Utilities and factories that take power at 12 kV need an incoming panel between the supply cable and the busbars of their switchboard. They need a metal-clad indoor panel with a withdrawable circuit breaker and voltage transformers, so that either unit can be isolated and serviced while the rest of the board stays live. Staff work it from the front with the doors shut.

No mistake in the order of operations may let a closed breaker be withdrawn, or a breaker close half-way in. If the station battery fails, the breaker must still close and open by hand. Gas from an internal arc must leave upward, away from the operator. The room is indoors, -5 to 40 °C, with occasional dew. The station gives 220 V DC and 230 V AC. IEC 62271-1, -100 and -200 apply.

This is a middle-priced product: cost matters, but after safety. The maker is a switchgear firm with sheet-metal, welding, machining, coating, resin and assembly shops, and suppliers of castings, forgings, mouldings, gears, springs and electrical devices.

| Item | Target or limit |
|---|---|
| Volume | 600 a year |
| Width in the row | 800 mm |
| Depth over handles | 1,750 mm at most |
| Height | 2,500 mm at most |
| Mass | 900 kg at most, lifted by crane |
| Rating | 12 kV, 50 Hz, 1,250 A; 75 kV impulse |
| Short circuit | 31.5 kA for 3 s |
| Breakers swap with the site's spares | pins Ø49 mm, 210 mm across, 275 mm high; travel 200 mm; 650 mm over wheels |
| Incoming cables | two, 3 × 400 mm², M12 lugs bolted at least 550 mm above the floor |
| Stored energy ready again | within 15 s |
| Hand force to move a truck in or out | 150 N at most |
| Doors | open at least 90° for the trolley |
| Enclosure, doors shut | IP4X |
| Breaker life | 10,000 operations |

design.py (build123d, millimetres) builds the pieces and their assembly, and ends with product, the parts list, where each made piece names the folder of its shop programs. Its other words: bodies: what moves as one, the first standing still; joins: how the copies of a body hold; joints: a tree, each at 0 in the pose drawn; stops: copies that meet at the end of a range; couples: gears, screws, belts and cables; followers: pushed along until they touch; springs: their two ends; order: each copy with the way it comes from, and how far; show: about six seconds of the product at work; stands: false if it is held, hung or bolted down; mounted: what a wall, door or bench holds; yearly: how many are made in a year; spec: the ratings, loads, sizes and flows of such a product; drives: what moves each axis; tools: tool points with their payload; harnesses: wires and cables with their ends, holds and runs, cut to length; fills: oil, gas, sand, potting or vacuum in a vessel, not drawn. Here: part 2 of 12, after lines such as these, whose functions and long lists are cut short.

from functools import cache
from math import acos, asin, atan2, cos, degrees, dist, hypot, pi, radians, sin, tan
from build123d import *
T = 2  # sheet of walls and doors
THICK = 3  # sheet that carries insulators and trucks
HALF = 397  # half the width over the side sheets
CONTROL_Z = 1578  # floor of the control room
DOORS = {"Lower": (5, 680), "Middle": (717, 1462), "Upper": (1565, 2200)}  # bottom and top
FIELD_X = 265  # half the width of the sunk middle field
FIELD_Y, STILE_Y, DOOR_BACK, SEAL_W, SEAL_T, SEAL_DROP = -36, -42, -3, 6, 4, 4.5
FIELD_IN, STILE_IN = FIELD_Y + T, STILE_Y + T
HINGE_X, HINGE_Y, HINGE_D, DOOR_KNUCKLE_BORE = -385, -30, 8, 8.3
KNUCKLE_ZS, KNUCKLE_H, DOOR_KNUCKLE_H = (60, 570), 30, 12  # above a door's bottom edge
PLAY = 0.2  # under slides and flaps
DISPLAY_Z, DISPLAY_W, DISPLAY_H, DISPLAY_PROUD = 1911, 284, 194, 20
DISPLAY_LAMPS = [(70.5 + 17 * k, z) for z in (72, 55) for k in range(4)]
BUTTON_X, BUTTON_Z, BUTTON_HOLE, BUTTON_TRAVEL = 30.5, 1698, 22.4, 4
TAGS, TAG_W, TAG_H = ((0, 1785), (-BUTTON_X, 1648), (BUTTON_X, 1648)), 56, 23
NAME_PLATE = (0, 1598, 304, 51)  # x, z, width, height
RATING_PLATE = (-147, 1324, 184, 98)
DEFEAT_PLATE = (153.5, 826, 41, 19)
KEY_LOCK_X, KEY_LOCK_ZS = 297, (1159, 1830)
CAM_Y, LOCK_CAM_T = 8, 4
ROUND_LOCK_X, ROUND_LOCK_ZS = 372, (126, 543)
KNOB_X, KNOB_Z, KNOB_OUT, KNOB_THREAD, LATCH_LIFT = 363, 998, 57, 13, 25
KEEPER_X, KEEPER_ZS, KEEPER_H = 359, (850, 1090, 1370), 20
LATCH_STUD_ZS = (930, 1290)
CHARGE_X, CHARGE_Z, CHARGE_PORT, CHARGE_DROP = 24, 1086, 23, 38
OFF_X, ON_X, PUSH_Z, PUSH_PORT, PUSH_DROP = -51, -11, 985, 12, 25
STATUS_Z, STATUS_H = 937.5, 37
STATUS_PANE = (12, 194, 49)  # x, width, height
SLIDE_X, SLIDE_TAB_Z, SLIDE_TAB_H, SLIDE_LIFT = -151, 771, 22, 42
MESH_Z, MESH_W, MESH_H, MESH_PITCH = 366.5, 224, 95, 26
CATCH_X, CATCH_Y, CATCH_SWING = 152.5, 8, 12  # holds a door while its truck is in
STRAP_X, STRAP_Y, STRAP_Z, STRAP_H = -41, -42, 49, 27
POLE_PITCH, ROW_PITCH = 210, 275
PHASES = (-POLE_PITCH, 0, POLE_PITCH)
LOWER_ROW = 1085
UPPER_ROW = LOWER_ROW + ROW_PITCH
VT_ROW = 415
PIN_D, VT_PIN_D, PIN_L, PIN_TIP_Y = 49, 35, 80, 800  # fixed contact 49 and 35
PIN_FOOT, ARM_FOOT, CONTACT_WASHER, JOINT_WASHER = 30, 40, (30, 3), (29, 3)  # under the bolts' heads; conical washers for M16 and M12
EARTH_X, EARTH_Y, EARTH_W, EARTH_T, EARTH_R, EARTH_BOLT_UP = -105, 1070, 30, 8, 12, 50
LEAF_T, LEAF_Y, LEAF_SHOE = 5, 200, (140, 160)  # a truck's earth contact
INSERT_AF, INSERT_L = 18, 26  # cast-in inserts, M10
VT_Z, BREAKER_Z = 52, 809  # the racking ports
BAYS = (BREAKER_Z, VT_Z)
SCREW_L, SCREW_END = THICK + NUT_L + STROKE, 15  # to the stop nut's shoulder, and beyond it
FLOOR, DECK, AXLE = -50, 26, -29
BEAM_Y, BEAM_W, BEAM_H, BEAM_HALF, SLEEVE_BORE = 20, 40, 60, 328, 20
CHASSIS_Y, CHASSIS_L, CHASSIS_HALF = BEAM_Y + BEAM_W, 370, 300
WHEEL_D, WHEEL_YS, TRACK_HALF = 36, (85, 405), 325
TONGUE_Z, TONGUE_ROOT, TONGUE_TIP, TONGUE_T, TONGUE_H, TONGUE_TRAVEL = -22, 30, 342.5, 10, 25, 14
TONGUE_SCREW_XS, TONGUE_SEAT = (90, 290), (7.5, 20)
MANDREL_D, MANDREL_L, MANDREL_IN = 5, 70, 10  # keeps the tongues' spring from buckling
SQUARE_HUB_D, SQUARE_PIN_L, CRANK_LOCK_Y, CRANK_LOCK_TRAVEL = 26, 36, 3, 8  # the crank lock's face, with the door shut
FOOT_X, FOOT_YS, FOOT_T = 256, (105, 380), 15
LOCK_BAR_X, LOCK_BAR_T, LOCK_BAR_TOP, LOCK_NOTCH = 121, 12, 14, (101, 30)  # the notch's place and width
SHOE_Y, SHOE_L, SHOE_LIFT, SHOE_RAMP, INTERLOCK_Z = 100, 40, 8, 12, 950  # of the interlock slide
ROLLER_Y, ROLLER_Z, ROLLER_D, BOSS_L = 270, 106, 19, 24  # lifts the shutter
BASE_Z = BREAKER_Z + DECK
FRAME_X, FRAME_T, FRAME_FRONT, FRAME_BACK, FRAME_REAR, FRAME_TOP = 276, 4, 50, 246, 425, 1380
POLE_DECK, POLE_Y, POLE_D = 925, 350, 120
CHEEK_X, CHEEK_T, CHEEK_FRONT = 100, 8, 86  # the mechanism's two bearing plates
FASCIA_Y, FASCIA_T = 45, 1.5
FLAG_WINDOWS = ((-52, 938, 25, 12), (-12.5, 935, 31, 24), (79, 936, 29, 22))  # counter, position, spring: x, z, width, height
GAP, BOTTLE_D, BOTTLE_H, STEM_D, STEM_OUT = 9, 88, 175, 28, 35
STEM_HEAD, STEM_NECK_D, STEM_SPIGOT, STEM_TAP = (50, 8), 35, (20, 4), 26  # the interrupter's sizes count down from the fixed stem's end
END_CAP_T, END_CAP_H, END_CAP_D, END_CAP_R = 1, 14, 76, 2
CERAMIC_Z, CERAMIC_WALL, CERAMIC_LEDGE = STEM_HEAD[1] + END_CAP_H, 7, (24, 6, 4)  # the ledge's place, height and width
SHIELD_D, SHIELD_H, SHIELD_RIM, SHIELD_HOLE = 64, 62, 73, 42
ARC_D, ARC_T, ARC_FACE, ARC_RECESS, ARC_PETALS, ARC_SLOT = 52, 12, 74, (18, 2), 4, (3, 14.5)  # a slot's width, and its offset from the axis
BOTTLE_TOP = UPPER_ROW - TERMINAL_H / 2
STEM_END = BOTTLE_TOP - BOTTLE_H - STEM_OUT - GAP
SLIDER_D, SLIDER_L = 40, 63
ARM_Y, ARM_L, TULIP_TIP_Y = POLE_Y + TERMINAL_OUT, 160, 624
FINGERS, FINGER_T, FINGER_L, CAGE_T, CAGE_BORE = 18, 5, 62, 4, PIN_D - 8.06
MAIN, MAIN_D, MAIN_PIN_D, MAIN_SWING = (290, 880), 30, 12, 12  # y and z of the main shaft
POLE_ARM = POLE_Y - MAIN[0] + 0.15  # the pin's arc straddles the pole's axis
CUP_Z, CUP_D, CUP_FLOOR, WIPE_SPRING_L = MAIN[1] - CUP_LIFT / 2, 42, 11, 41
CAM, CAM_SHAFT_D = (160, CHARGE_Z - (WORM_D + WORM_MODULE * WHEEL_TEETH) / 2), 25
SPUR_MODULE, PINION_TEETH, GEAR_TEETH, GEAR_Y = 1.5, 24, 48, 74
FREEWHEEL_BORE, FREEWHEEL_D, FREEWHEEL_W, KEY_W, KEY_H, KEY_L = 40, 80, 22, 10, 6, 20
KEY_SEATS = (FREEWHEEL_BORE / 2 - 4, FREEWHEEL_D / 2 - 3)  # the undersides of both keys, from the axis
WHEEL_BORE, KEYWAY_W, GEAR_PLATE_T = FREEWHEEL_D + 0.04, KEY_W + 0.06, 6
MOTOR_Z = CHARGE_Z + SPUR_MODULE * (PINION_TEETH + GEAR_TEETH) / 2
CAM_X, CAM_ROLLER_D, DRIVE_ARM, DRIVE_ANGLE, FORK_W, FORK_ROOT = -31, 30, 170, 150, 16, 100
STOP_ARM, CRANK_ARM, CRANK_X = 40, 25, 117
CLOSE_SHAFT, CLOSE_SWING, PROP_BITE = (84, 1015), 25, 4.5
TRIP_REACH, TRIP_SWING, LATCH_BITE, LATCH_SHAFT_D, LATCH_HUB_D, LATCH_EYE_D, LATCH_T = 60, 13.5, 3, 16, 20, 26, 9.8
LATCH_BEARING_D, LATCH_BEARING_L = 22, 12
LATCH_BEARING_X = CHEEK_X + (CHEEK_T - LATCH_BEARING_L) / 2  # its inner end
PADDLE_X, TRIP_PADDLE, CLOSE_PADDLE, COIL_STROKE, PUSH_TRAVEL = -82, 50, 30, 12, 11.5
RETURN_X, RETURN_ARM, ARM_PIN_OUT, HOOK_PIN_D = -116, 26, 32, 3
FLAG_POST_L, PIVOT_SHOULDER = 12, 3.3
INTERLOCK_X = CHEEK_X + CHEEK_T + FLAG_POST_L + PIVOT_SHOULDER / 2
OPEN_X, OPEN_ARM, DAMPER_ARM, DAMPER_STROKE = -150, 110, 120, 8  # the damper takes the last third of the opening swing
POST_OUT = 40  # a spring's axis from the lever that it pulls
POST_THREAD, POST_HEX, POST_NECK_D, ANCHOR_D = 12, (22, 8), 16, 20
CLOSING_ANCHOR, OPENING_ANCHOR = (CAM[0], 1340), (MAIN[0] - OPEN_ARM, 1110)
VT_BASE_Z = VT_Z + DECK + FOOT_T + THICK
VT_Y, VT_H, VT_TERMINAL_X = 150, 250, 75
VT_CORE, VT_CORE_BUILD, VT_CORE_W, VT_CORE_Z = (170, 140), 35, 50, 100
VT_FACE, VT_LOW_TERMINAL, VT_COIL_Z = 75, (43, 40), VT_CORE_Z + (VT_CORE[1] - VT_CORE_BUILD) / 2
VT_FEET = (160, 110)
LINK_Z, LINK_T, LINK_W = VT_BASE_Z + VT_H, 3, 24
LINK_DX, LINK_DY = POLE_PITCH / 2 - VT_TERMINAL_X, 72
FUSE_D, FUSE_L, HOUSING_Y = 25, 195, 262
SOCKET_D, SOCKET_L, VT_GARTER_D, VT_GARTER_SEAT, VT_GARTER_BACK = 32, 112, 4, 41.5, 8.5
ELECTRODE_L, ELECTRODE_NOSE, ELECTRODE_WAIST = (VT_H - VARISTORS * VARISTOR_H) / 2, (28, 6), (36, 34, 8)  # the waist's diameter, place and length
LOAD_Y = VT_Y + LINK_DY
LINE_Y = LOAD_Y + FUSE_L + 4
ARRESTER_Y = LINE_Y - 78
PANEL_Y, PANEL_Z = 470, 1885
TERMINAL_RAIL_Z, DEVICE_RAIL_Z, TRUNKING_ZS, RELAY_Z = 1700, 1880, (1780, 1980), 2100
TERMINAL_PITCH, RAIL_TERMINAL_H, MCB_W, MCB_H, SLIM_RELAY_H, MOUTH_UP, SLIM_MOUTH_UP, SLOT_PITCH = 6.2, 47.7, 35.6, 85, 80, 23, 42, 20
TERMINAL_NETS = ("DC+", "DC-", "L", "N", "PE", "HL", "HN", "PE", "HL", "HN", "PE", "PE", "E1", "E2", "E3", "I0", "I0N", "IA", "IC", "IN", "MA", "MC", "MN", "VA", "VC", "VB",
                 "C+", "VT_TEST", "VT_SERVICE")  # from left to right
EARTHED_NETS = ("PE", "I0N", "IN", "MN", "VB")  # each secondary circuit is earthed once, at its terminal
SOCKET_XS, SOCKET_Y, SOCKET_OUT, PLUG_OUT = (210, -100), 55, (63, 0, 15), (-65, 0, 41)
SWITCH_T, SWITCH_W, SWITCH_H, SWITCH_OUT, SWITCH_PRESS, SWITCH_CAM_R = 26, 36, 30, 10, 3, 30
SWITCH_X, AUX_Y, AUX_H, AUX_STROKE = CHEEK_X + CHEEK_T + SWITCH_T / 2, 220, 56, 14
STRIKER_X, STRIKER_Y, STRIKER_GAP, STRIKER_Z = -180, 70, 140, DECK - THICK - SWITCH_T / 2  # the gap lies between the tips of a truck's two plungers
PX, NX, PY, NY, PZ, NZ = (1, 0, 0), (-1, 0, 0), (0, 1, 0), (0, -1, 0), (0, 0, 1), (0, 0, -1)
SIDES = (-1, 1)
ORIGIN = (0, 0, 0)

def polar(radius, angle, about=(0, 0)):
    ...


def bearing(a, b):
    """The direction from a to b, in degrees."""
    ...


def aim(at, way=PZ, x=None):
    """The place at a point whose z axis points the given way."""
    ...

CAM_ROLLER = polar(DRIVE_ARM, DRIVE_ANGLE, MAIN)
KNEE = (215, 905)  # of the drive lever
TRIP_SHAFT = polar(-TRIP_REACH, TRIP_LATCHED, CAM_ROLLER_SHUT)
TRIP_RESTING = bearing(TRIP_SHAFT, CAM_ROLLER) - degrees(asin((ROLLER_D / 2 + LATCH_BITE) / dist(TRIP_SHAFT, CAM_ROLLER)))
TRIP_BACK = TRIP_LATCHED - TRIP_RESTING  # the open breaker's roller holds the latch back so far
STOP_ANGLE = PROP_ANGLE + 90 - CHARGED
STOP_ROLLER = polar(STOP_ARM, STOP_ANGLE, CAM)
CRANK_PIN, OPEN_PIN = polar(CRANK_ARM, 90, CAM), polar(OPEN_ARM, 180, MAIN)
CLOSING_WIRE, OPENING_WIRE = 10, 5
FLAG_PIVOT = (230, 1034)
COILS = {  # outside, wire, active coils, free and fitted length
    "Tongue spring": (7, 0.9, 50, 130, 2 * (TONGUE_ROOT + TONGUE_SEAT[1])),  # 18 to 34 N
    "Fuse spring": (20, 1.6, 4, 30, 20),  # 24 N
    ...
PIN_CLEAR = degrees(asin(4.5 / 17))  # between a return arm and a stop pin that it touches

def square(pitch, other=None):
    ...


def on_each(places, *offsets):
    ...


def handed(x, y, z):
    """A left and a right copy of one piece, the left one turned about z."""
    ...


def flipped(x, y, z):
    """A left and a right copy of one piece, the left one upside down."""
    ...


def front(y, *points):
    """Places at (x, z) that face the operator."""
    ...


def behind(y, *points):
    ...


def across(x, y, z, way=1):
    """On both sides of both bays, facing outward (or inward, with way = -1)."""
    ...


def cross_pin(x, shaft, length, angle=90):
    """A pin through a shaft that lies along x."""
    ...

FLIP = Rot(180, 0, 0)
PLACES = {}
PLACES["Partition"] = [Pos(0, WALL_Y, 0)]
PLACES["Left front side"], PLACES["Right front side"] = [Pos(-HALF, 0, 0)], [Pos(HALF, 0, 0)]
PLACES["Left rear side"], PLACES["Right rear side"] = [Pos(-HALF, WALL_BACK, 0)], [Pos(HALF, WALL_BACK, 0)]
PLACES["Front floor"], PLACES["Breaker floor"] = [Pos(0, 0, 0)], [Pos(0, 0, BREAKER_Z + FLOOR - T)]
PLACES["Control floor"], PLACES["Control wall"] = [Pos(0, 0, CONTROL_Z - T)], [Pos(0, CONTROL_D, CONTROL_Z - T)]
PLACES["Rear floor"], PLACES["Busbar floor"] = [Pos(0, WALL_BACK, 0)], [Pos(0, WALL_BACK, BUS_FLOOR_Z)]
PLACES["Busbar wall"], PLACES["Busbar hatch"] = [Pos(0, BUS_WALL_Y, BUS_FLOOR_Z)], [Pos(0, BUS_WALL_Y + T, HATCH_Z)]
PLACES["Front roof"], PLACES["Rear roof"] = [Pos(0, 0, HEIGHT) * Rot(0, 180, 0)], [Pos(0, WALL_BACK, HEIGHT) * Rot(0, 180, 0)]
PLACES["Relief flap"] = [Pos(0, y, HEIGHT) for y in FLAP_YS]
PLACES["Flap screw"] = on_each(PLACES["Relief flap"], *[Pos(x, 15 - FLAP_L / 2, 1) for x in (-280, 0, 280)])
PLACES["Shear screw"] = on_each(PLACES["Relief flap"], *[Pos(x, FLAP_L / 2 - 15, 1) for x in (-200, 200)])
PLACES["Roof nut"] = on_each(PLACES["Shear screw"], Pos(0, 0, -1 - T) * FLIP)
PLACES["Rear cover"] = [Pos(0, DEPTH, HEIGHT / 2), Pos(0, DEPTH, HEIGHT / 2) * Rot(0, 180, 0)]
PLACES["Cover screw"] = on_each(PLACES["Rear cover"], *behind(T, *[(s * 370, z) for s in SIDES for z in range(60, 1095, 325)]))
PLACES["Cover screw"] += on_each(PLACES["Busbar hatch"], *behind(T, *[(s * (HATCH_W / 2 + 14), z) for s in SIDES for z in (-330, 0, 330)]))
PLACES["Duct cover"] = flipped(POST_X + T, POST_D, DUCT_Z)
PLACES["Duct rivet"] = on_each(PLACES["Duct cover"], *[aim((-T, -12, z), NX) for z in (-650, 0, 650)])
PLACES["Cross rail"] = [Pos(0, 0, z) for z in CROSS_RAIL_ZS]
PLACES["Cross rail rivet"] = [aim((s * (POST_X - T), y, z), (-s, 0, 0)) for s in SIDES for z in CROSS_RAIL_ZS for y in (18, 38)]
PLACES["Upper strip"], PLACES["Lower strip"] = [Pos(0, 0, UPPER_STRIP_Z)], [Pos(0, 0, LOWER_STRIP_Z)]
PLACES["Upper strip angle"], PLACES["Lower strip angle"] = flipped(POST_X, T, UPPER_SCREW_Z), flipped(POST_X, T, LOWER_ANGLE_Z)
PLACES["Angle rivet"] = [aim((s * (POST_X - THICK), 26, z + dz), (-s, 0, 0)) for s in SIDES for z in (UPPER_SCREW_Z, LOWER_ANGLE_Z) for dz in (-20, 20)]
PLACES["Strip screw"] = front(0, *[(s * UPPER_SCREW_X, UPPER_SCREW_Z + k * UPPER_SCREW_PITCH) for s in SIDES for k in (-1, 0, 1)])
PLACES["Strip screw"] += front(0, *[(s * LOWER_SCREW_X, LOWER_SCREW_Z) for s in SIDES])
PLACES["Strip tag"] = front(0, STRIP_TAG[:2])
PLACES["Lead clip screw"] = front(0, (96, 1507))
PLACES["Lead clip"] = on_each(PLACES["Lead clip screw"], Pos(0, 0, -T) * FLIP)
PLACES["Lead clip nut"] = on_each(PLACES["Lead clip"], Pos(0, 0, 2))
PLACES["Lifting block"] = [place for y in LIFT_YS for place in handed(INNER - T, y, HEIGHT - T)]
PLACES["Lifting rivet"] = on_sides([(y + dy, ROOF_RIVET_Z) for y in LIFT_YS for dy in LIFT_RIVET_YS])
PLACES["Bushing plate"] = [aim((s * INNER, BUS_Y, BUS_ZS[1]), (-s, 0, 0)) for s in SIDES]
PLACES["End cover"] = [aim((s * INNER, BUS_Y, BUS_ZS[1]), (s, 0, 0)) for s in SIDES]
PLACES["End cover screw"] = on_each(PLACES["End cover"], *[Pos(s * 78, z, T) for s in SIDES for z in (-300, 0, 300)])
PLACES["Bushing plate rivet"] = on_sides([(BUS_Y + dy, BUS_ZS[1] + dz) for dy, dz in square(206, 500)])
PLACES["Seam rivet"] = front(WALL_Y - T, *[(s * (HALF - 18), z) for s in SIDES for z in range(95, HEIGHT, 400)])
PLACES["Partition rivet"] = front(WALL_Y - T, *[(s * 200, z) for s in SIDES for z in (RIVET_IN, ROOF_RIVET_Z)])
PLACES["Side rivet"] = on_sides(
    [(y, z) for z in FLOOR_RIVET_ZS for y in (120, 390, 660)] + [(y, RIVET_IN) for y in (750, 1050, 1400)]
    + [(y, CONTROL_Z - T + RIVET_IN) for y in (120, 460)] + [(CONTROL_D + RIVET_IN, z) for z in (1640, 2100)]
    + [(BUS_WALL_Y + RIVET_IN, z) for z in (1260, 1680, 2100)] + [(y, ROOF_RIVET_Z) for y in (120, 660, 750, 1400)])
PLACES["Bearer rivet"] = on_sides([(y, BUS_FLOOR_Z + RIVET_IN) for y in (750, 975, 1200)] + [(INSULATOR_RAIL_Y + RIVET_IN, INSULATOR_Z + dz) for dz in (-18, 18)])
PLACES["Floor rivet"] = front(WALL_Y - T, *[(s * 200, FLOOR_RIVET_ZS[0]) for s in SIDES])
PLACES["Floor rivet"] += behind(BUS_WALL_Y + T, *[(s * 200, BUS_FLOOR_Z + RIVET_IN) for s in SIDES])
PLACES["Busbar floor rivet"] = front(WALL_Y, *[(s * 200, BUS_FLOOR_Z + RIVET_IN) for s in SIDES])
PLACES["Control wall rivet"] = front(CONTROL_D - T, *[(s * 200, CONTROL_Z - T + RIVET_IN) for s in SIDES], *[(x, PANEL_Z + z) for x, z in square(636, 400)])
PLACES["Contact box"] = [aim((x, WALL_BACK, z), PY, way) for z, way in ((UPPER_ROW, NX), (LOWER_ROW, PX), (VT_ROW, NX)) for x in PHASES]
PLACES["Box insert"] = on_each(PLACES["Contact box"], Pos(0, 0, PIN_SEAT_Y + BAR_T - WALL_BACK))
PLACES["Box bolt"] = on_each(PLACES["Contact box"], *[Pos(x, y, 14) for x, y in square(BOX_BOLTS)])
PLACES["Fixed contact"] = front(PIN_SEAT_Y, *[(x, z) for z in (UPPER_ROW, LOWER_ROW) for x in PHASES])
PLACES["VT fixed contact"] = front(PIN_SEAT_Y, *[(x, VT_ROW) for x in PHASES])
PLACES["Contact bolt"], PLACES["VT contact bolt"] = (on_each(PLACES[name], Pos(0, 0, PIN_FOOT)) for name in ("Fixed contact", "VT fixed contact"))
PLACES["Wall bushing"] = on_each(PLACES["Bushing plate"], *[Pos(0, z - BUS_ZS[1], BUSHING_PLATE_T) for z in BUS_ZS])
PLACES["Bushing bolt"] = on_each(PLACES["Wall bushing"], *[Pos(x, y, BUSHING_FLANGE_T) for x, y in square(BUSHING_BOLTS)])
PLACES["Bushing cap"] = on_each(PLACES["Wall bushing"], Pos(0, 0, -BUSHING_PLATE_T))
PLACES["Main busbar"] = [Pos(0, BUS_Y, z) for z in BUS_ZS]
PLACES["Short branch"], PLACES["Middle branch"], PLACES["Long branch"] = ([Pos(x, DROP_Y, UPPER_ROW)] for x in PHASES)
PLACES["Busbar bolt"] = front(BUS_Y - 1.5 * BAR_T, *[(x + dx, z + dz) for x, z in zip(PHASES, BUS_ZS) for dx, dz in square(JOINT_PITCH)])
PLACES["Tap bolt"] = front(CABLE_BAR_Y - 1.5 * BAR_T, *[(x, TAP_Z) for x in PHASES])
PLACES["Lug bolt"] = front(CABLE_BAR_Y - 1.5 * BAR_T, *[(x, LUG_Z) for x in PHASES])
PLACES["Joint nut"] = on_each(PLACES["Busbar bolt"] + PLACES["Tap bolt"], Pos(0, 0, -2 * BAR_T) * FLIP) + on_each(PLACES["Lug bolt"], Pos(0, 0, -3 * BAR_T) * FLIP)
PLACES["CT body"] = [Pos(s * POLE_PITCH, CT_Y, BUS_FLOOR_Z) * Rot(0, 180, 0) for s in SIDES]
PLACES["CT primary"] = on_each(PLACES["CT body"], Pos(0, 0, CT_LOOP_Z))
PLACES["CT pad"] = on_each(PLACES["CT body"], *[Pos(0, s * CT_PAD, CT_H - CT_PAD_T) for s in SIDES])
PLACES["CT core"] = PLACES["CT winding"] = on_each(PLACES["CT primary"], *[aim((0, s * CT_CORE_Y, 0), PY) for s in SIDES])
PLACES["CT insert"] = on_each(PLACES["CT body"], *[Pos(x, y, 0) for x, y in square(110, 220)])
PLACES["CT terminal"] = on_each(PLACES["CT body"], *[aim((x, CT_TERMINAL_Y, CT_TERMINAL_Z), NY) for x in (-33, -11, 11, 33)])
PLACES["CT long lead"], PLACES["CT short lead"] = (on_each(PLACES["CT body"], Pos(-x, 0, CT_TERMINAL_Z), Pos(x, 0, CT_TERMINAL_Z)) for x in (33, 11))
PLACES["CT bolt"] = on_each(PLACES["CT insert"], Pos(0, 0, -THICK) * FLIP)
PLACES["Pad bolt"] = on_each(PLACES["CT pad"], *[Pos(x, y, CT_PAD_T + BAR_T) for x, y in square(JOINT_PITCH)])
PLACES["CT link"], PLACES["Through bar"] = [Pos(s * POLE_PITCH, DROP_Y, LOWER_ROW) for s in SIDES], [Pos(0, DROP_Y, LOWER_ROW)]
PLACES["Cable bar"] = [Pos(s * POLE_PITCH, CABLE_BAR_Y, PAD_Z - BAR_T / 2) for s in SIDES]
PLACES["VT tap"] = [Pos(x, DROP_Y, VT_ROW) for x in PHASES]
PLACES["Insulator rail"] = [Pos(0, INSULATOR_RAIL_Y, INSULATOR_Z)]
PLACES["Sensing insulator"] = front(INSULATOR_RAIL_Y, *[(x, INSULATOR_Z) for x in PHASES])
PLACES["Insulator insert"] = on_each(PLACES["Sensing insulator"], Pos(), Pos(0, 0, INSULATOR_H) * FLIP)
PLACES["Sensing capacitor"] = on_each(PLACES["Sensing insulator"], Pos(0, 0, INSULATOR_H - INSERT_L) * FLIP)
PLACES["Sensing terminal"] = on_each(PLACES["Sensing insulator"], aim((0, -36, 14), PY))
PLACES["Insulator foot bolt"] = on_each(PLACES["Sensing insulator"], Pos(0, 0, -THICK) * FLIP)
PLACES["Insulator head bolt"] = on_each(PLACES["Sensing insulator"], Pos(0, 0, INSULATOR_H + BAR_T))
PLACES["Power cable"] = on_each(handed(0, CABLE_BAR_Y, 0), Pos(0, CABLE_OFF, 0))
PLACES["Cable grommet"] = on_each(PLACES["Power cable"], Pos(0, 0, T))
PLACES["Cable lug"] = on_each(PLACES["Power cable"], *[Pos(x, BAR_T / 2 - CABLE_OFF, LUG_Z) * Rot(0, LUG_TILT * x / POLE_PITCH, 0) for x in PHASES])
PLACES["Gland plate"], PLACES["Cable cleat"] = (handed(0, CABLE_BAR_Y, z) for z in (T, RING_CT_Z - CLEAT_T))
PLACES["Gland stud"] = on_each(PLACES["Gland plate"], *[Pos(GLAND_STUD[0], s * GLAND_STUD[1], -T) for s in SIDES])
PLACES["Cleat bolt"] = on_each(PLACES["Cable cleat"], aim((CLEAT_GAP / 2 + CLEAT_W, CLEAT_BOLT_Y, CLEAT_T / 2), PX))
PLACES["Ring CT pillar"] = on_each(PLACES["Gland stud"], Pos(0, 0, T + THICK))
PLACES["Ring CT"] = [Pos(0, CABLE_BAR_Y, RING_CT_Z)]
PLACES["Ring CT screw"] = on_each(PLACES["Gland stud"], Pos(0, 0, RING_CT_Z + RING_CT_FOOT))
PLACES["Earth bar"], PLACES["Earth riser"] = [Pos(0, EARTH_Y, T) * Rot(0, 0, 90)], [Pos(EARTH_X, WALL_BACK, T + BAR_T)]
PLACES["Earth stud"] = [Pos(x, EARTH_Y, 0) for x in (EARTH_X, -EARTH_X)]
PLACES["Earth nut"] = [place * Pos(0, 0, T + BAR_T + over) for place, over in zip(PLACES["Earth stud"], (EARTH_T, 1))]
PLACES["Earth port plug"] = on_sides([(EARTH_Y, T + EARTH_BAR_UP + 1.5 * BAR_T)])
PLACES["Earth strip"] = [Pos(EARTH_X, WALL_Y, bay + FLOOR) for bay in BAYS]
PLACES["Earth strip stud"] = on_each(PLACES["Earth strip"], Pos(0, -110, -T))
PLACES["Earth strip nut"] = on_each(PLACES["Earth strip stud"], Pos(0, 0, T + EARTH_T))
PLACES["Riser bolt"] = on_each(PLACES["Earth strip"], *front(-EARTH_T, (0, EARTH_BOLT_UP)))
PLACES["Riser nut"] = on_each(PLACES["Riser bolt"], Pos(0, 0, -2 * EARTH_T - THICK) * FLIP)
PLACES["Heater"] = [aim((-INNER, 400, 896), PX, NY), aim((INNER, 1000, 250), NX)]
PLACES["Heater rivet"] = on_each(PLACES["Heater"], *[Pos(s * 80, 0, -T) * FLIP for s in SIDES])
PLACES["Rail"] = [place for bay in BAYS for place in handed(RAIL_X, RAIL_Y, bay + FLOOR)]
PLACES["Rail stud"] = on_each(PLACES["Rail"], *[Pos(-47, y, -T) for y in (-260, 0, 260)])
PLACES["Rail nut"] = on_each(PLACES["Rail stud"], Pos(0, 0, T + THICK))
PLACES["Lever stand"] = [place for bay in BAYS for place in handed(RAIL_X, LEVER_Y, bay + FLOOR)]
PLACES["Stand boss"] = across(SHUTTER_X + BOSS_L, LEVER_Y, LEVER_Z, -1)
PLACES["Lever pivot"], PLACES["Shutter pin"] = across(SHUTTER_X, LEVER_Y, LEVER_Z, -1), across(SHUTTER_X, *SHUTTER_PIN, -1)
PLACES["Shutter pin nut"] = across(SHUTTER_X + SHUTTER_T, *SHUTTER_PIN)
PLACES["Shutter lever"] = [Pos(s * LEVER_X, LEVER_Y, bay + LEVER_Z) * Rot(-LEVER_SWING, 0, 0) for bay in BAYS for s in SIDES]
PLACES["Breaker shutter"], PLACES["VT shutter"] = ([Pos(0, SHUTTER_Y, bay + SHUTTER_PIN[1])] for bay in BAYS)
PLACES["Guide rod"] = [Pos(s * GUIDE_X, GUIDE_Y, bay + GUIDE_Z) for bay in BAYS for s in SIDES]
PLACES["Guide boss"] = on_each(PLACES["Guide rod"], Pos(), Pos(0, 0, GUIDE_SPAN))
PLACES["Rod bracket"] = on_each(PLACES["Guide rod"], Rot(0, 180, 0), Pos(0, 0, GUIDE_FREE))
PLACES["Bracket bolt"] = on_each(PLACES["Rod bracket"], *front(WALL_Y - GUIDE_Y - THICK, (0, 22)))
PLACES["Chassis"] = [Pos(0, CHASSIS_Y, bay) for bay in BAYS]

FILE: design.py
PLACES["Wheel"] = PLACES["Axle"] = [aim((s * CHASSIS_HALF, y, bay + AXLE), (s, 0, 0)) for bay in BAYS for s in SIDES for y in WHEEL_YS]
PLACES["Axle nut"] = on_each(PLACES["Axle"], Pos(0, 0, -THICK) * FLIP)
PLACES["Lead screw"], PLACES["Lead nut"] = (behind(y, *[(0, bay) for bay in BAYS]) for y in (CHASSIS_Y, CHASSIS_Y + THICK))
PLACES["Stop nut"] = on_each(PLACES["Lead screw"], Pos(0, 0, SCREW_L))
PLACES["Lead nut screw"] = front(CHASSIS_Y, *[(s * 30, bay) for bay in BAYS for s in SIDES])
PLACES["Earth contact"] = [Pos(EARTH_X, LEAF_Y, bay + DECK - THICK) for bay in BAYS]
PLACES["Earth contact bolt"] = on_each(PLACES["Earth contact"], *[Pos(0, y, -LEAF_T) * FLIP for y in (-55, -20)])
PLACES["Beam"] = [Pos(0, BEAM_Y, bay) for bay in BAYS]
PLACES["Beam sleeve"] = front(CHASSIS_Y - 3, *[(0, bay) for bay in BAYS])
PLACES["Screw bush"] = on_each(PLACES["Beam sleeve"], FLIP, Pos(0, 0, 49))
PLACES["Port cup"] = behind(FIELD_IN, (0, VT_Z))
PLACES["Crank square"] = on_each(PLACES["Beam sleeve"], Pos(0, 0, 52 + PLAY))
PLACES["Square pin"] = on_each(PLACES["Crank square"], aim((0, SQUARE_PIN_L / 2, 7), PY))
PLACES["Crank lock"], PLACES["Lock pusher"] = [Pos(0, CRANK_LOCK_Y, bay) for bay in BAYS], [Pos(0, FIELD_IN, BREAKER_Z)]
PLACES["Crank lock spring"] = on_each(PLACES["Crank lock"], aim((0, THICK, 0), PY))
PLACES["Tongue"] = [place for bay in BAYS for place in flipped(TONGUE_ROOT, BEAM_Y - PLAY - TONGUE_T / 2, bay + TONGUE_Z)]
PLACES["Tongue handle"] = on_each(PLACES["Tongue"], Pos(180, -TONGUE_T / 2, 0))
PLACES["Tongue screw"] = front(BEAM_Y, *[(s * x, bay + TONGUE_Z) for bay in BAYS for s in SIDES for x in TONGUE_SCREW_XS])
PLACES["Tongue spring"] = on_each(PLACES["Tongue"][1::2], aim((20, 0, 0), NX))
PLACES["Spring mandrel"] = on_each(PLACES["Tongue spring"], Pos(0, 0, MANDREL_L - MANDREL_IN))
PLACES["Door catch"] = [Pos(CATCH_X, CATCH_Y, bay) for bay in BAYS]
PLACES["Catch lug"] = on_each(PLACES["Door catch"], Pos(1.65, 0, 0))
PLACES["Catch pivot"] = on_each(PLACES["Catch lug"], aim(ORIGIN, NX))
PLACES["Lock bar"] = [Pos(LOCK_BAR_X, CHASSIS_Y, BREAKER_Z)]
PLACES["Foot bar"] = [Pos(s * FOOT_X, sum(FOOT_YS) / 2, bay + DECK) for bay in BAYS for s in SIDES]
PLACES["Foot bolt"] = [aim((s * FOOT_X, y, bay + DECK - THICK), NZ) for bay in BAYS for s in SIDES for y in FOOT_YS]
PLACES["Roller boss"] = across(FRAME_X + FRAME_T, ROLLER_Y, ROLLER_Z)
PLACES["Roller screw"] = on_each(PLACES["Roller boss"], Pos(0, 0, BOSS_L))
PLACES["Shutter roller"] = on_each(PLACES["Roller screw"], Pos(0, 0, 0.1))

# breaker: frame and poles
PLACES["Frame side"] = [Pos(s * (FRAME_X + FRAME_T / 2), *MAIN) for s in SIDES]
PLACES["Frame back"] = [Pos(0, FRAME_BACK, POLE_DECK)]
PLACES["Left cheek"], PLACES["Right cheek"] = ([Pos(s * (CHEEK_X + CHEEK_T / 2), *MAIN)] for s in SIDES)
PLACES["Spring anchor"] = [aim((CHEEK_X + CHEEK_T, *CLOSING_ANCHOR), PX), aim((-CHEEK_X - CHEEK_T, *OPENING_ANCHOR), NX)]
PLACES["Pole"] = [Pos(x, POLE_Y, POLE_DECK) for x in PHASES]
PLACES["Cup guide"] = PLACES["Pole"]
PLACES["Pole insert"] = on_each(PLACES["Pole"], *[Pos(x, y, 0) for x, y in square(90, 104)])
PLACES["Pole bolt"] = on_each(PLACES["Pole insert"], Pos(0, 0, -FRAME_T) * FLIP)
PLACES["Upper terminal"], PLACES["Lower terminal"] = ([Pos(x, POLE_Y, z) for x in PHASES] for z in (UPPER_ROW, LOWER_ROW))
PLACES["Fixed stem"] = PLACES["Moving stem"] = [aim((x, POLE_Y, BOTTLE_TOP), NZ) for x in PHASES]
PLACES["Interrupter cap"] = on_each(PLACES["Fixed stem"], Pos(0, 0, STEM_HEAD[1]), Pos(0, 0, BOTTLE_H) * FLIP)
PLACES["Interrupter ceramic"] = on_each(PLACES["Fixed stem"], Pos(0, 0, CERAMIC_Z))
PLACES["Vapour shield"] = on_each(PLACES["Interrupter ceramic"], Pos(0, 0, CERAMIC_LEDGE[0] - END_CAP_T + SHIELD_H) * FLIP)
PLACES["Arcing contact"] = on_each(PLACES["Fixed stem"], Pos(0, 0, ARC_FACE - ARC_T), Pos(0, 0, ARC_FACE + GAP + ARC_T) * FLIP)
PLACES["Bellows"] = on_each(PLACES["Interrupter cap"][1::2], Pos(0, 0, END_CAP_T))
PLACES["Stem guide"] = PLACES["Interrupter cap"][1::2]
PLACES["Bottle bolt"] = on_each(PLACES["Upper terminal"], Pos(0, 0, 2))
PLACES["Sliding contact"] = on_each(PLACES["Lower terminal"], Pos(0, 0, -14), Pos(0, 0, 2))
PLACES["Moving conductor"] = [Pos(x, POLE_Y, STEM_END - SLIDER_L) for x in PHASES]
PLACES["Rod stud"] = PLACES["Moving conductor"]
PLACES["Spring cup"] = PLACES["Rod tail"] = [Pos(x, POLE_Y, CUP_Z) for x in PHASES]
PLACES["Contact spring"] = on_each(PLACES["Spring cup"], Pos(0, 0, CUP_FLOOR))
PLACES["Pull rod"] = on_each(PLACES["Contact spring"], Pos(0, 0, WIPE_SPRING_L + 4))
PLACES["Contact arm"] = PLACES["Arm sleeve"] = behind(ARM_Y, *[(x, z) for z in (UPPER_ROW, LOWER_ROW) for x in PHASES])
PLACES["Arm bolt"] = on_each(PLACES["Contact arm"], Pos(0, 0, ARM_FOOT))
PLACES["Finger cage"] = on_each(PLACES["Contact arm"], Pos(0, 0, ARM_L - CAGE_T))
PLACES["Tulip finger"] = on_each(PLACES["Contact arm"], *[Rot(0, 0, 360 * k / FINGERS) * Pos(PIN_D / 2, 0, TULIP_TIP_Y - FINGER_L - ARM_Y) for k in range(FINGERS)])
PLACES["Garter spring"] = on_each(PLACES["Contact arm"], *[Pos(0, 0, TULIP_TIP_Y - ARM_Y - back) for back in (FINGER_L - 12, 12)])

# breaker: main shaft
PLACES["Main shaft"] = [Pos(0, *MAIN)]
PLACES["Main bush"] = [aim((s * x, *MAIN), (-s, 0, 0)) for s in SIDES for x in (FRAME_X, CHEEK_X)]
PLACES["Pole lever"] = [Pos(x, *MAIN) * Rot(-MAIN_SWING / 2, 0, 0) for x in PHASES]
PLACES["Cup pin"] = on_each(PLACES["Pole lever"], aim((-30, POLE_ARM, 0), PX))
PLACES["Drive lever"], PLACES["Opening lever"], PLACES["Lock finger"] = ([Pos(x, *MAIN)] for x in (CAM_X, OPEN_X, LOCK_BAR_X))
PLACES["Main shaft pin"] = [cross_pin(x, MAIN, 50, -90) for x in (CAM_X - 14, OPEN_X + 22, LOCK_BAR_X + 15)] + [cross_pin(x + 8, MAIN, 50, -90 - MAIN_SWING / 2) for x in PHASES]
PLACES["Cam roller"], PLACES["Latch roller"] = [aim((CAM_X - 7.5, *CAM_ROLLER), PX)], [aim((OFF_X - 4.5, *CAM_ROLLER), PX)]
PLACES["Roller pin"] = [aim((OFF_X - 5, *CAM_ROLLER), NX)]
PLACES["Position flag"] = [Pos(CAM_X + 14, *KNEE)]
PLACES["Flag screw"] = on_each(PLACES["Position flag"], aim((1.5, 0, 0), PX), aim((1.5, -16, 8), PX))
PLACES["Spring post"] = [aim((CRANK_X + 14, *CRANK_PIN), PX), aim((OPEN_X, *OPEN_PIN), NX)]
PLACES["Closing spring"], PLACES["Opening spring"] = ([Pos(*(post * Pos(0, 0, POST_OUT)).position) * Pos(0, 0, -(POST_NECK_D + wire) / 2) * Rot(0, 0, 90)]
                                                      for post, wire in zip(PLACES["Spring post"], (CLOSING_WIRE, OPENING_WIRE)))
PLACES["Damper"] = PLACES["Damper rod"] = [Pos(OPEN_X + 6, MAIN[0] - DAMPER_ARM, MAIN[1] + 14)]
PLACES["Damper block"] = on_each(PLACES["Damper"], Pos(0, 0, 45))
PLACES["Damper nut"] = on_each(PLACES["Damper block"], FLIP)

# breaker: spring drive
PLACES["Cam shaft"], PLACES["Closing cam"], PLACES["Crank"], PLACES["Eccentric"] = ([Pos(x, *CAM)] for x in (0, CAM_X, CRANK_X, 88))
PLACES["Cam bush"] = [aim((s * CHEEK_X, *CAM), (-s, 0, 0)) for s in SIDES]
PLACES["Stop arm"] = [Pos(ON_X + 6, *CAM) * Rot(STOP_ANGLE, 0, 0)]
PLACES["Stop arm pin"] = [aim((ON_X + 6, *STOP_ROLLER), NX)]
PLACES["Stop roller"] = on_each(PLACES["Stop arm pin"], Pos(0, 0, 0.1))
PLACES["Cam shaft pin"] = ([cross_pin(x, CAM, 40, 180) for x in (CAM_X + 16, 88, CRANK_X + 7, 42, -SWITCH_X - 11)]
                           + [cross_pin(ON_X + 13, CAM, 40, STOP_ANGLE - 90)])
PLACES["Worm wheel"] = [aim((CHARGE_X, *CAM), PX)]
PLACES["Freewheel"] = PLACES["Freewheel hub"] = on_each(PLACES["Worm wheel"], Pos(0, 0, -FREEWHEEL_W / 2))
PLACES["Freewheel key"] = on_each(PLACES["Worm wheel"], *[Pos(r, 0, 0) for r in KEY_SEATS])
PLACES["Worm shaft"] = front(CAM[0], (CHARGE_X, CHARGE_Z))
PLACES["Worm bush"] = behind(CHEEK_FRONT, (CHARGE_X, CHARGE_Z)) + front(FRAME_BACK, (CHARGE_X, CHARGE_Z))
PLACES["Gear plate"] = front(CHEEK_FRONT, (0, CHARGE_Z))
PLACES["Gear plate screw"] = on_each(PLACES["Gear plate"], *[Pos(s * (CHEEK_X + CHEEK_T / 2), up, GEAR_PLATE_T) for s in SIDES for up in (-5, 80)])
PLACES["Charging motor"] = PLACES["Motor shaft"] = front(CHEEK_FRONT, (CHARGE_X, MOTOR_Z))
PLACES["Gear plate screw"] += on_each(PLACES["Charging motor"], *[Pos(*polar(22, 45 + 90 * k), GEAR_PLATE_T) for k in range(4)])
PLACES["Spur gear"] = front(GEAR_Y, (CHARGE_X, CHARGE_Z))
PLACES["Pinion"] = on_each(front(GEAR_Y, (CHARGE_X, MOTOR_Z)), Rot(0, 0, 180 / PINION_TEETH))
PLACES["Gear pin"] = on_each(PLACES["Spur gear"] + PLACES["Pinion"], aim((12, 0, 12), PX))
PLACES["Flag post"] = [aim((CHEEK_X, *FLAG_PIVOT), NX)]
PLACES["Flag pivot"] = on_each(PLACES["Flag post"], Pos(0, 0, FLAG_POST_L))
PLACES["Spring flag"] = [Pos(CHEEK_X - FLAG_POST_L - PIVOT_SHOULDER / 2, *FLAG_PIVOT)]

# breaker: latches and fascia
PLACES["Trip shaft"], PLACES["Closing shaft"] = [Pos(0, *TRIP_SHAFT) * Rot(-TRIP_BACK, 0, 0)], [Pos(0, *CLOSE_SHAFT)]
PLACES["Trip latch"], PLACES["Closing latch"] = [Pos(OFF_X + 0.4, *TRIP_SHAFT) * Rot(TRIP_RESTING - 90, 0, 0)], [Pos(ON_X + 0.4, *CLOSE_SHAFT)]
PLACES["Latch bearing"] = [aim((s * LATCH_BEARING_X, *shaft), (s, 0, 0)) for s in SIDES for shaft in (TRIP_SHAFT, CLOSE_SHAFT)]
PLACES["Latch pin"] = [cross_pin(OFF_X + 0.4, TRIP_SHAFT, LATCH_EYE_D, TRIP_RESTING + 90), cross_pin(ON_X + 0.4, CLOSE_SHAFT, LATCH_EYE_D, 135)]  # across the load
PLACES["Return arm"] = [PLACES["Trip shaft"][0] * aim((RETURN_X, 0, -ARM_PIN_OUT), NZ), PLACES["Closing shaft"][0] * Pos(RETURN_X, 0, ARM_PIN_OUT)]
PLACES["Latch spacer"] = [aim((-LATCH_BEARING_X - LATCH_BEARING_L - PLAY, *shaft), NX) for shaft in (TRIP_SHAFT, CLOSE_SHAFT)]
RETURN_TIPS = {"Trip spring": polar(RETURN_ARM, -90 - TRIP_BACK, TRIP_SHAFT), "Return spring": polar(RETURN_ARM, 90, CLOSE_SHAFT)}
PLACES["Hook pin"] = []
for latch_spring, (tip_y, tip_z) in RETURN_TIPS.items():
    _, gauge, *_, stretched = COILS[latch_spring]
    loop_y = tip_y - 2.05 - gauge / 2
    PLACES[latch_spring] = [aim((RETURN_X, loop_y, tip_z), PY) * Rot(0, 0, 42)]  # its loops lie aslant on two crossed pins
    PLACES["Hook pin"] += [aim((-CHEEK_X, loop_y + stretched - (HOOK_PIN_D + gauge) / 2, tip_z), NX)]
PLACES["Stop pin"] = [aim((-CHEEK_X, *point), NX) for point in (
    polar(17, -90 + PIN_CLEAR, TRIP_SHAFT), polar(17, -90 - TRIP_SWING - PIN_CLEAR, TRIP_SHAFT),
    polar(17, 90 - PIN_CLEAR, CLOSE_SHAFT), polar(17, 90 + CLOSE_SWING + PIN_CLEAR, CLOSE_SHAFT))]
PLACES["Interlock pin"] = on_each(PLACES["Closing shaft"], aim((INTERLOCK_X, 0, -ARM_PIN_OUT), NZ))
PLACES["Interlock post"] = [aim((CHEEK_X + CHEEK_T, SHOE_Y, INTERLOCK_Z), PX)]
PLACES["Interlock screw"] = on_each(PLACES["Interlock post"], Pos(0, 0, FLAG_POST_L))
PLACES["Interlock slide"] = [Pos(INTERLOCK_X, SHOE_Y, INTERLOCK_Z)]
PLACES["Release coil"] = PLACES["Coil plunger"] = [aim((PADDLE_X, TRIP_SHAFT[0] + TRIP_PADDLE, TRIP_SHAFT[1] + 11)), aim((PADDLE_X, CLOSE_SHAFT[0] + 11, CLOSE_SHAFT[1] + CLOSE_PADDLE), PY)]
PLACES["Coil screw"] = on_each(PLACES["Release coil"], *[aim((-CHEEK_X - CHEEK_T - PADDLE_X, -11, z), NX) for z in (12, 44)])
PLACES["Fascia"] = [Pos(0, FASCIA_Y, (BASE_Z + FRAME_TOP) / 2)]
PLACES["Fascia screw"] = [aim((s * (FRAME_X + FRAME_T + FASCIA_T), 61, z), (s, 0, 0)) for s in SIDES for z in (BASE_Z + 60, FRAME_TOP - 60)]
PLACES["Button guide"] = [Pos((OFF_X + ON_X) / 2, FASCIA_Y + FASCIA_T, PUSH_Z)]
PLACES["Guide screw"] = on_each(PLACES["Button guide"], *front(-FASCIA_T, (-38, 0), (38, 0)))
PLACES["Open button"], PLACES["Close button"] = (behind(FASCIA_Y + 4, (x, PUSH_Z)) for x in (OFF_X, ON_X))
PLACES["Button spring"] = PLACES["Open button"] + PLACES["Close button"]
PLACES["Button clip"] = on_each(PLACES["Button spring"], Pos(0, 0, 23.5))
PLACES["Counter"] = behind(FASCIA_Y + FASCIA_T, FLAG_WINDOWS[0][:2])
PLACES["Counter screw"] = on_each(PLACES["Counter"], *[Pos(0, s * 16, -FASCIA_T) * FLIP for s in SIDES])

# VT truck
PLACES["VT base"] = [Pos(0, sum(FOOT_YS) / 2, VT_BASE_Z)]
PLACES["VT body"] = [Pos(s * POLE_PITCH / 2, VT_Y, VT_BASE_Z) for s in SIDES]
PLACES["VT core"] = on_each(PLACES["VT body"], Pos(0, 0, VT_CORE_Z))
PLACES["VT secondary"] = PLACES["VT former"] = PLACES["VT primary"] = on_each(PLACES["VT body"], Pos(0, 0, VT_COIL_Z))
PLACES["VT insert"] = on_each(PLACES["VT body"], *[Pos(x, y, 0) for x, y in square(*VT_FEET)])
PLACES["VT top insert"] = on_each(PLACES["VT body"], *[Pos(s * VT_TERMINAL_X, 0, VT_H) * FLIP for s in SIDES])
PLACES["VT terminal"] = on_each(PLACES["VT body"], *behind(-VT_FACE, *[(s * VT_LOW_TERMINAL[0], VT_LOW_TERMINAL[1]) for s in SIDES]))
PLACES["VT secondary lead"] = on_each(PLACES["VT body"], *[Pos(s * VT_LOW_TERMINAL[0], 0, VT_LOW_TERMINAL[1]) for s in SIDES])
PLACES["VT primary lead"] = on_each(PLACES["VT body"], *handed(0, 0, VT_H - INSERT_L))
PLACES["VT earth lead"] = on_each(PLACES["VT insert"][3::4], Pos(0, 0, INSERT_L))
PLACES["Fuse housing"] = [Pos(x, HOUSING_Y, VT_BASE_Z) for x in PHASES]
PLACES["Housing insert"] = on_each(PLACES["Fuse housing"], Pos(0, -19, 0), Pos(0, 19, 0))
PLACES["Fuse terminal"], PLACES["Line terminal"] = ([Pos(x, y, VT_ROW) * Rot(0, 0, angle) for x in PHASES] for y, angle in ((LOAD_Y, 180), (LINE_Y, 0)))
PLACES["Fuse"], PLACES["Fuse spring"], PLACES["VT contact arm"] = (behind(y, *[(x, VT_ROW) for x in PHASES]) for y in (LOAD_Y + 2, LOAD_Y - 18, LINE_Y + 20))
PLACES["Fuse cap"] = front(LOAD_Y - 20, *[(x, VT_ROW) for x in PHASES])
PLACES["VT garter spring"] = behind(TULIP_TIP_Y - VT_GARTER_BACK, *[(x, VT_ROW) for x in PHASES])
PLACES["Arrester"] = [Pos(x, ARRESTER_Y, VT_BASE_Z) for x in PHASES]
PLACES["Arrester wrap"], PLACES["Varistor column"] = PLACES["Arrester"], on_each(PLACES["Arrester"], Pos(0, 0, ELECTRODE_L))
PLACES["Arrester electrode"] = on_each(PLACES["Arrester"], Pos(), Pos(0, 0, VT_H) * FLIP)
PLACES["Link"] = [Pos(s * POLE_PITCH, LOAD_Y, LINK_Z) * Rot(0, 0, bearing((0, 0), (-s * LINK_DX, -LINK_DY))) for s in SIDES]
PLACES["Vee link"] = [Pos(0, LOAD_Y, LINK_Z)]
PLACES["VT base bolt"] = on_each(PLACES["VT insert"] + PLACES["Housing insert"] + PLACES["Arrester"], Pos(0, 0, -THICK) * FLIP)
PLACES["Fuse link bolt"] = on_each(PLACES["Fuse terminal"], Pos(0, 0, LINK_Z - VT_ROW) * FLIP)
PLACES["VT link bolt"] = on_each(PLACES["VT top insert"], Pos(0, 0, -LINK_T) * FLIP)
PLACES["Arrester stud"] = on_each(PLACES["Arrester"], Pos(0, 0, VT_H + 15) * FLIP)

# control room
WIRE_Y = PANEL_Y - 2 - MOUTH_UP
PLACES["Mounting plate"] = [Pos(0, PANEL_Y, PANEL_Z)]
PLACES["Device rail"] = front(PANEL_Y, (0, TERMINAL_RAIL_Z), (0, DEVICE_RAIL_Z))
PLACES["Trunking"], PLACES["Protection relay"] = front(PANEL_Y, *[(0, z) for z in TRUNKING_ZS]) + [Pos(0, WIRE_Y, CONTROL_Z)], front(PANEL_Y, (0, RELAY_Z))
PLACES["Panel screw"] = [place * Pos(s * x, 0, up) for name, x, up in (("Device rail", 225, 1), ("Trunking", 225, 2), ("Protection relay", 100, 2)) for place in PLACES[name] for s in SIDES]
TERMINAL_ROW = front(PANEL_Y - 2, *[((k - (len(TERMINAL_NETS) - 1) / 2) * TERMINAL_PITCH, TERMINAL_RAIL_Z) for k in range(len(TERMINAL_NETS))])
PLACES["Rail terminal"], PLACES["Earth terminal"] = ([place for place, net in zip(TERMINAL_ROW, TERMINAL_NETS) if (net in EARTHED_NETS) == earthed] for earthed in (False, True))
PLACES["Miniature breaker"] = front(PANEL_Y - 2, *[(-(k + 0.5) * MCB_W, DEVICE_RAIL_Z) for k in range(4)])

PLACES["Interface relay"], PLACES["Anti-pump relay"] = (front(PANEL_Y - 2, ((k + 0.5) * TERMINAL_PITCH, DEVICE_RAIL_Z)) for k in range(2))
PLACES["End stop"] = front(PANEL_Y - 2, *[(s * (len(TERMINAL_NETS) * TERMINAL_PITCH / 2 + 4), TERMINAL_RAIL_Z) for s in SIDES], (-4 * MCB_W - 4, DEVICE_RAIL_Z), (2 * TERMINAL_PITCH + 4, DEVICE_RAIL_Z))
PLACES["Control socket"] = [aim((x, SOCKET_Y, z - T), NZ) for x, z in zip(SOCKET_XS, (CONTROL_Z, BREAKER_Z + FLOOR))]
PLACES["Control plug"] = on_each(PLACES["Control socket"], Pos(0, 0, 28))
PLACES["Socket screw"] = on_each(PLACES["Control socket"], Pos(-58, -16, 3), Pos(58, 16, 3))

# doors
for door, (bottom, top) in DOORS.items():
    PLACES[f"{door} door field"] = [Pos(0, FIELD_Y, (bottom + top) / 2)]
    PLACES[f"{door} hinge stile"], PLACES[f"{door} lock stile"] = ([Pos(s * (HALF + FIELD_X) / 2, STILE_Y, (bottom + top) / 2)] for s in SIDES)
PLACES["Hinge rod"] = [Pos(HINGE_X, HINGE_Y, bottom + T) for bottom, _ in DOORS.values()]
PLACES["Frame knuckle"] = [Pos(HINGE_X, HINGE_Y, bottom + z) for bottom, _ in DOORS.values() for z in KNUCKLE_ZS]
PLACES["Door knuckle"] = [place * Pos(0, 0, KNUCKLE_H / 2 if k % 2 else -KNUCKLE_H / 2 - DOOR_KNUCKLE_H - 0.5) for k, place in enumerate(PLACES["Frame knuckle"])]
PLACES["Knuckle screw"] = on_each(PLACES["Frame knuckle"], *behind(T - HINGE_Y, (38, -8), (38, 8)))
PLACES["Key lock"] = PLACES["Key lock plug"] = front(STILE_Y, *[(KEY_LOCK_X, z) for z in KEY_LOCK_ZS])
PLACES["Key lock nut"] = on_each(PLACES["Key lock"], Pos(0, 0, -T) * FLIP)
PLACES["Lock cam"] = on_each(PLACES["Key lock"], Pos(0, 0, STILE_Y - CAM_Y - PLAY) * FLIP)
PLACES["Lock cam screw"] = on_each(PLACES["Lock cam"], Pos(0, 0, LOCK_CAM_T))
PLACES["Round lock"] = PLACES["Round lock bolt"] = front(STILE_Y, *[(ROUND_LOCK_X, z) for z in ROUND_LOCK_ZS])
PLACES["Round lock nut"] = on_each(PLACES["Round lock"], Pos(0, 0, -T) * FLIP)
PLACES["Display"] = front(FIELD_Y, (0, DISPLAY_Z))
DISPLAY_FACE = on_each(PLACES["Display"], Pos(0, 0, DISPLAY_PROUD))
PLACES["Small screen"], PLACES["Large screen"] = on_each(DISPLAY_FACE, Pos(-93.5, 14.5, -1)), on_each(DISPLAY_FACE, Pos(2.5, -2, -1))
PLACES["Display keypad"] = PLACES["Display light guide"] = PLACES["Display rocker"] = PLACES["Display selector"] = DISPLAY_FACE
PLACES["Green lamp"], PLACES["Red lamp"] = (on_each(DISPLAY_FACE, Pos(*at)) for at in DISPLAY_LAMPS[5:7])
PLACES["Display clamp"] = on_each(PLACES["Display"], Pos(0, 0, -T))
PLACES["Push button"] = PLACES["Push button cap"] = PLACES["Push button block"] = front(FIELD_Y, *[(s * BUTTON_X, BUTTON_Z) for s in SIDES])
PLACES["Push button nut"] = on_each(PLACES["Push button"], Pos(0, 0, -T) * FLIP)
PLACES["Tag holder"] = front(FIELD_Y, *TAGS)
PLACES["Tag card"] = on_each(PLACES["Tag holder"], Pos(0, 0, 3))
PLACES["Name plate"], PLACES["Rating plate"], PLACES["Defeat plate"] = (front(FIELD_Y, plate[:2]) for plate in (NAME_PLATE, RATING_PLATE, DEFEAT_PLATE))
PLACES["Plate rivet"] = on_each(PLACES["Name plate"], Pos(-137, 0, 1), Pos(137, 0, 1)) + on_each(PLACES["Rating plate"], *[Pos(x, z, 1) for x, z in square(172, 86)])
PLACES["Port knob"] = front(FIELD_Y, (OFF_X, PUSH_Z + PUSH_DROP), (ON_X, PUSH_Z + PUSH_DROP), (CHARGE_X, CHARGE_Z + CHARGE_DROP))
PORT_FLAPS = on_each(PLACES["Port knob"], Pos(0, 0, -T - PLAY) * FLIP)
PLACES["Button port flap"], PLACES["Charging port flap"] = PORT_FLAPS[:2], PORT_FLAPS[2:]
PLACES["Port flap screw"] = on_each(PORT_FLAPS, Pos(0, 0, T))
PLACES["Status pane"], PLACES["Status frame"] = (behind(FIELD_IN + y, (STATUS_PANE[0], STATUS_Z)) for y in (0, 4))
PLACES["Status stud"] = on_each(PLACES["Status pane"], *[Pos(x, z, 0) for x, z in square(STATUS_PANE[1] + 10, 32)])
PLACES["Status nut"] = on_each(PLACES["Status stud"], Pos(0, 0, 4 + T))
PLACES["Window mesh"], PLACES["Window glass"], PLACES["Window frame"] = (behind(FIELD_IN + y, (0, MESH_Z)) for y in (0, 1, 7))
PLACES["Window stud"] = on_each(PLACES["Window mesh"], *[Pos(x, z, 0) for x, z in square(160, MESH_H + 28)])
PLACES["Window nut"] = on_each(PLACES["Window stud"], Pos(0, 0, 7 + T))
PLACES["Port slide"] = [Pos(SLIDE_X, FIELD_IN + PLAY, SLIDE_TAB_Z)]
PLACES["Latch bar"] = [Pos(KNOB_X, STILE_IN + PLAY, KNOB_Z)]
PLACES["Slide stud"] = behind(FIELD_IN, (-120, BREAKER_Z + 10), (-45, BREAKER_Z + 10)) + behind(STILE_IN, *[(KNOB_X, z) for z in LATCH_STUD_ZS])
PLACES["Slide sleeve"] = PLACES["Slide stud"]
PLACES["Slide nut"] = on_each(PLACES["Slide stud"], Pos(0, 0, THICK + 2 * PLAY))
PLACES["Knob stem"], PLACES["Ball knob"] = front(STILE_IN + PLAY, (KNOB_X, KNOB_Z)), front(STILE_Y - KNOB_OUT, (KNOB_X, KNOB_Z))
PLACES["Keeper"] = [Pos(KEEPER_X, 0, z) for z in KEEPER_ZS]
PLACES["Keeper screw"] = on_each(PLACES["Keeper"], *behind(T, (0, -5), (0, 5)))
PLACES["Padlock bracket"] = [Pos(SLIDE_X - 2.5, FIELD_Y, SLIDE_TAB_Z)]
PLACES["Padlock bracket screw"] = front(FIELD_Y - THICK, (-209, 775), (-190, 775))
PLACES["Padlock bracket nut"] = on_each(PLACES["Padlock bracket screw"], Pos(0, 0, -THICK - T) * FLIP)
PLACES["Catch eye"] = [Pos(CATCH_X, FIELD_IN, bay) for bay in BAYS]
PLACES["Catch eye screw"] = front(FIELD_Y, *[(CATCH_X + s * 8.5, BREAKER_Z - 3) for s in SIDES])
PLACES["Defeat screw"] = front(FIELD_Y - 1, (CATCH_X - 8.5, DEFEAT_PLATE[1]))
PLACES["Defeat nut"] = on_each(PLACES["Defeat screw"], Pos(0, 0, -1 - T) * FLIP)
PLACES["Port strap"] = PLACES["Strap fork"] = [Pos(STRAP_X, STRAP_Y, STRAP_Z)]
PLACES["Strap pin"] = on_each(PLACES["Port strap"], Pos(0, 0, 18))
PLACES["Strap staple"] = [Pos(-STRAP_X - 2, FIELD_Y, STRAP_Z)]
for door, (bottom, top) in DOORS.items():
    PLACES[f"{door} door seal"] = [Pos(0, DOOR_BACK, (bottom + top) / 2)]

# switches: the origin is the tip of the plunger, and the case's -x face is screwed down
PLACES["Limit switch"] = [
    *[aim((STRIKER_X, y, bay + STRIKER_Z), way, NZ) for bay in BAYS for y, way in ((STRIKER_Y - SWITCH_PRESS, PY), (STRIKER_Y + STRIKER_GAP + SWITCH_PRESS, NY))],
    aim((-SWITCH_X, CAM[0] + SWITCH_CAM_R, CAM[1]), PY, NX)]
PLACES["Limit plunger"] = [place * Pos(0, 0, pressed * SWITCH_PRESS) for place, pressed in zip(PLACES["Limit switch"], (1, 0, 1, 0, 0))]
PLACES["Auxiliary switch"] = PLACES["Auxiliary plunger"] = [Pos(SWITCH_X, AUX_Y, MAIN[1] + 14)]
PLACES["Position switch screw"], PLACES["Cheek switch screw"] = (
    on_each(cases, *[aim((-SWITCH_T / 2 - wall, s * 12, SWITCH_OUT + 12), NX) for s in SIDES])
    for cases, wall in ((PLACES["Limit switch"][:4], THICK), (PLACES["Limit switch"][4:] + PLACES["Auxiliary switch"], CHEEK_T)))
PLACES["Striker"], PLACES["Switch cam"] = [Pos(STRIKER_X, CHASSIS_Y, bay) for bay in BAYS], [Pos(-SWITCH_X, *CAM)]
PLACES["Hole plug"] = [aim((s * (FRAME_X + FRAME_T), *CAM), (s, 0, 0)) for s in SIDES]
PLACES["Flag pane"] = behind(FASCIA_Y + FASCIA_T, (33, 935))

# ways of the wiring
PLACES["Terminal screw"] = on_each(PLACES["CT terminal"] + PLACES["Sensing terminal"] + PLACES["VT terminal"], Pos(0, 0, -1) * FLIP)
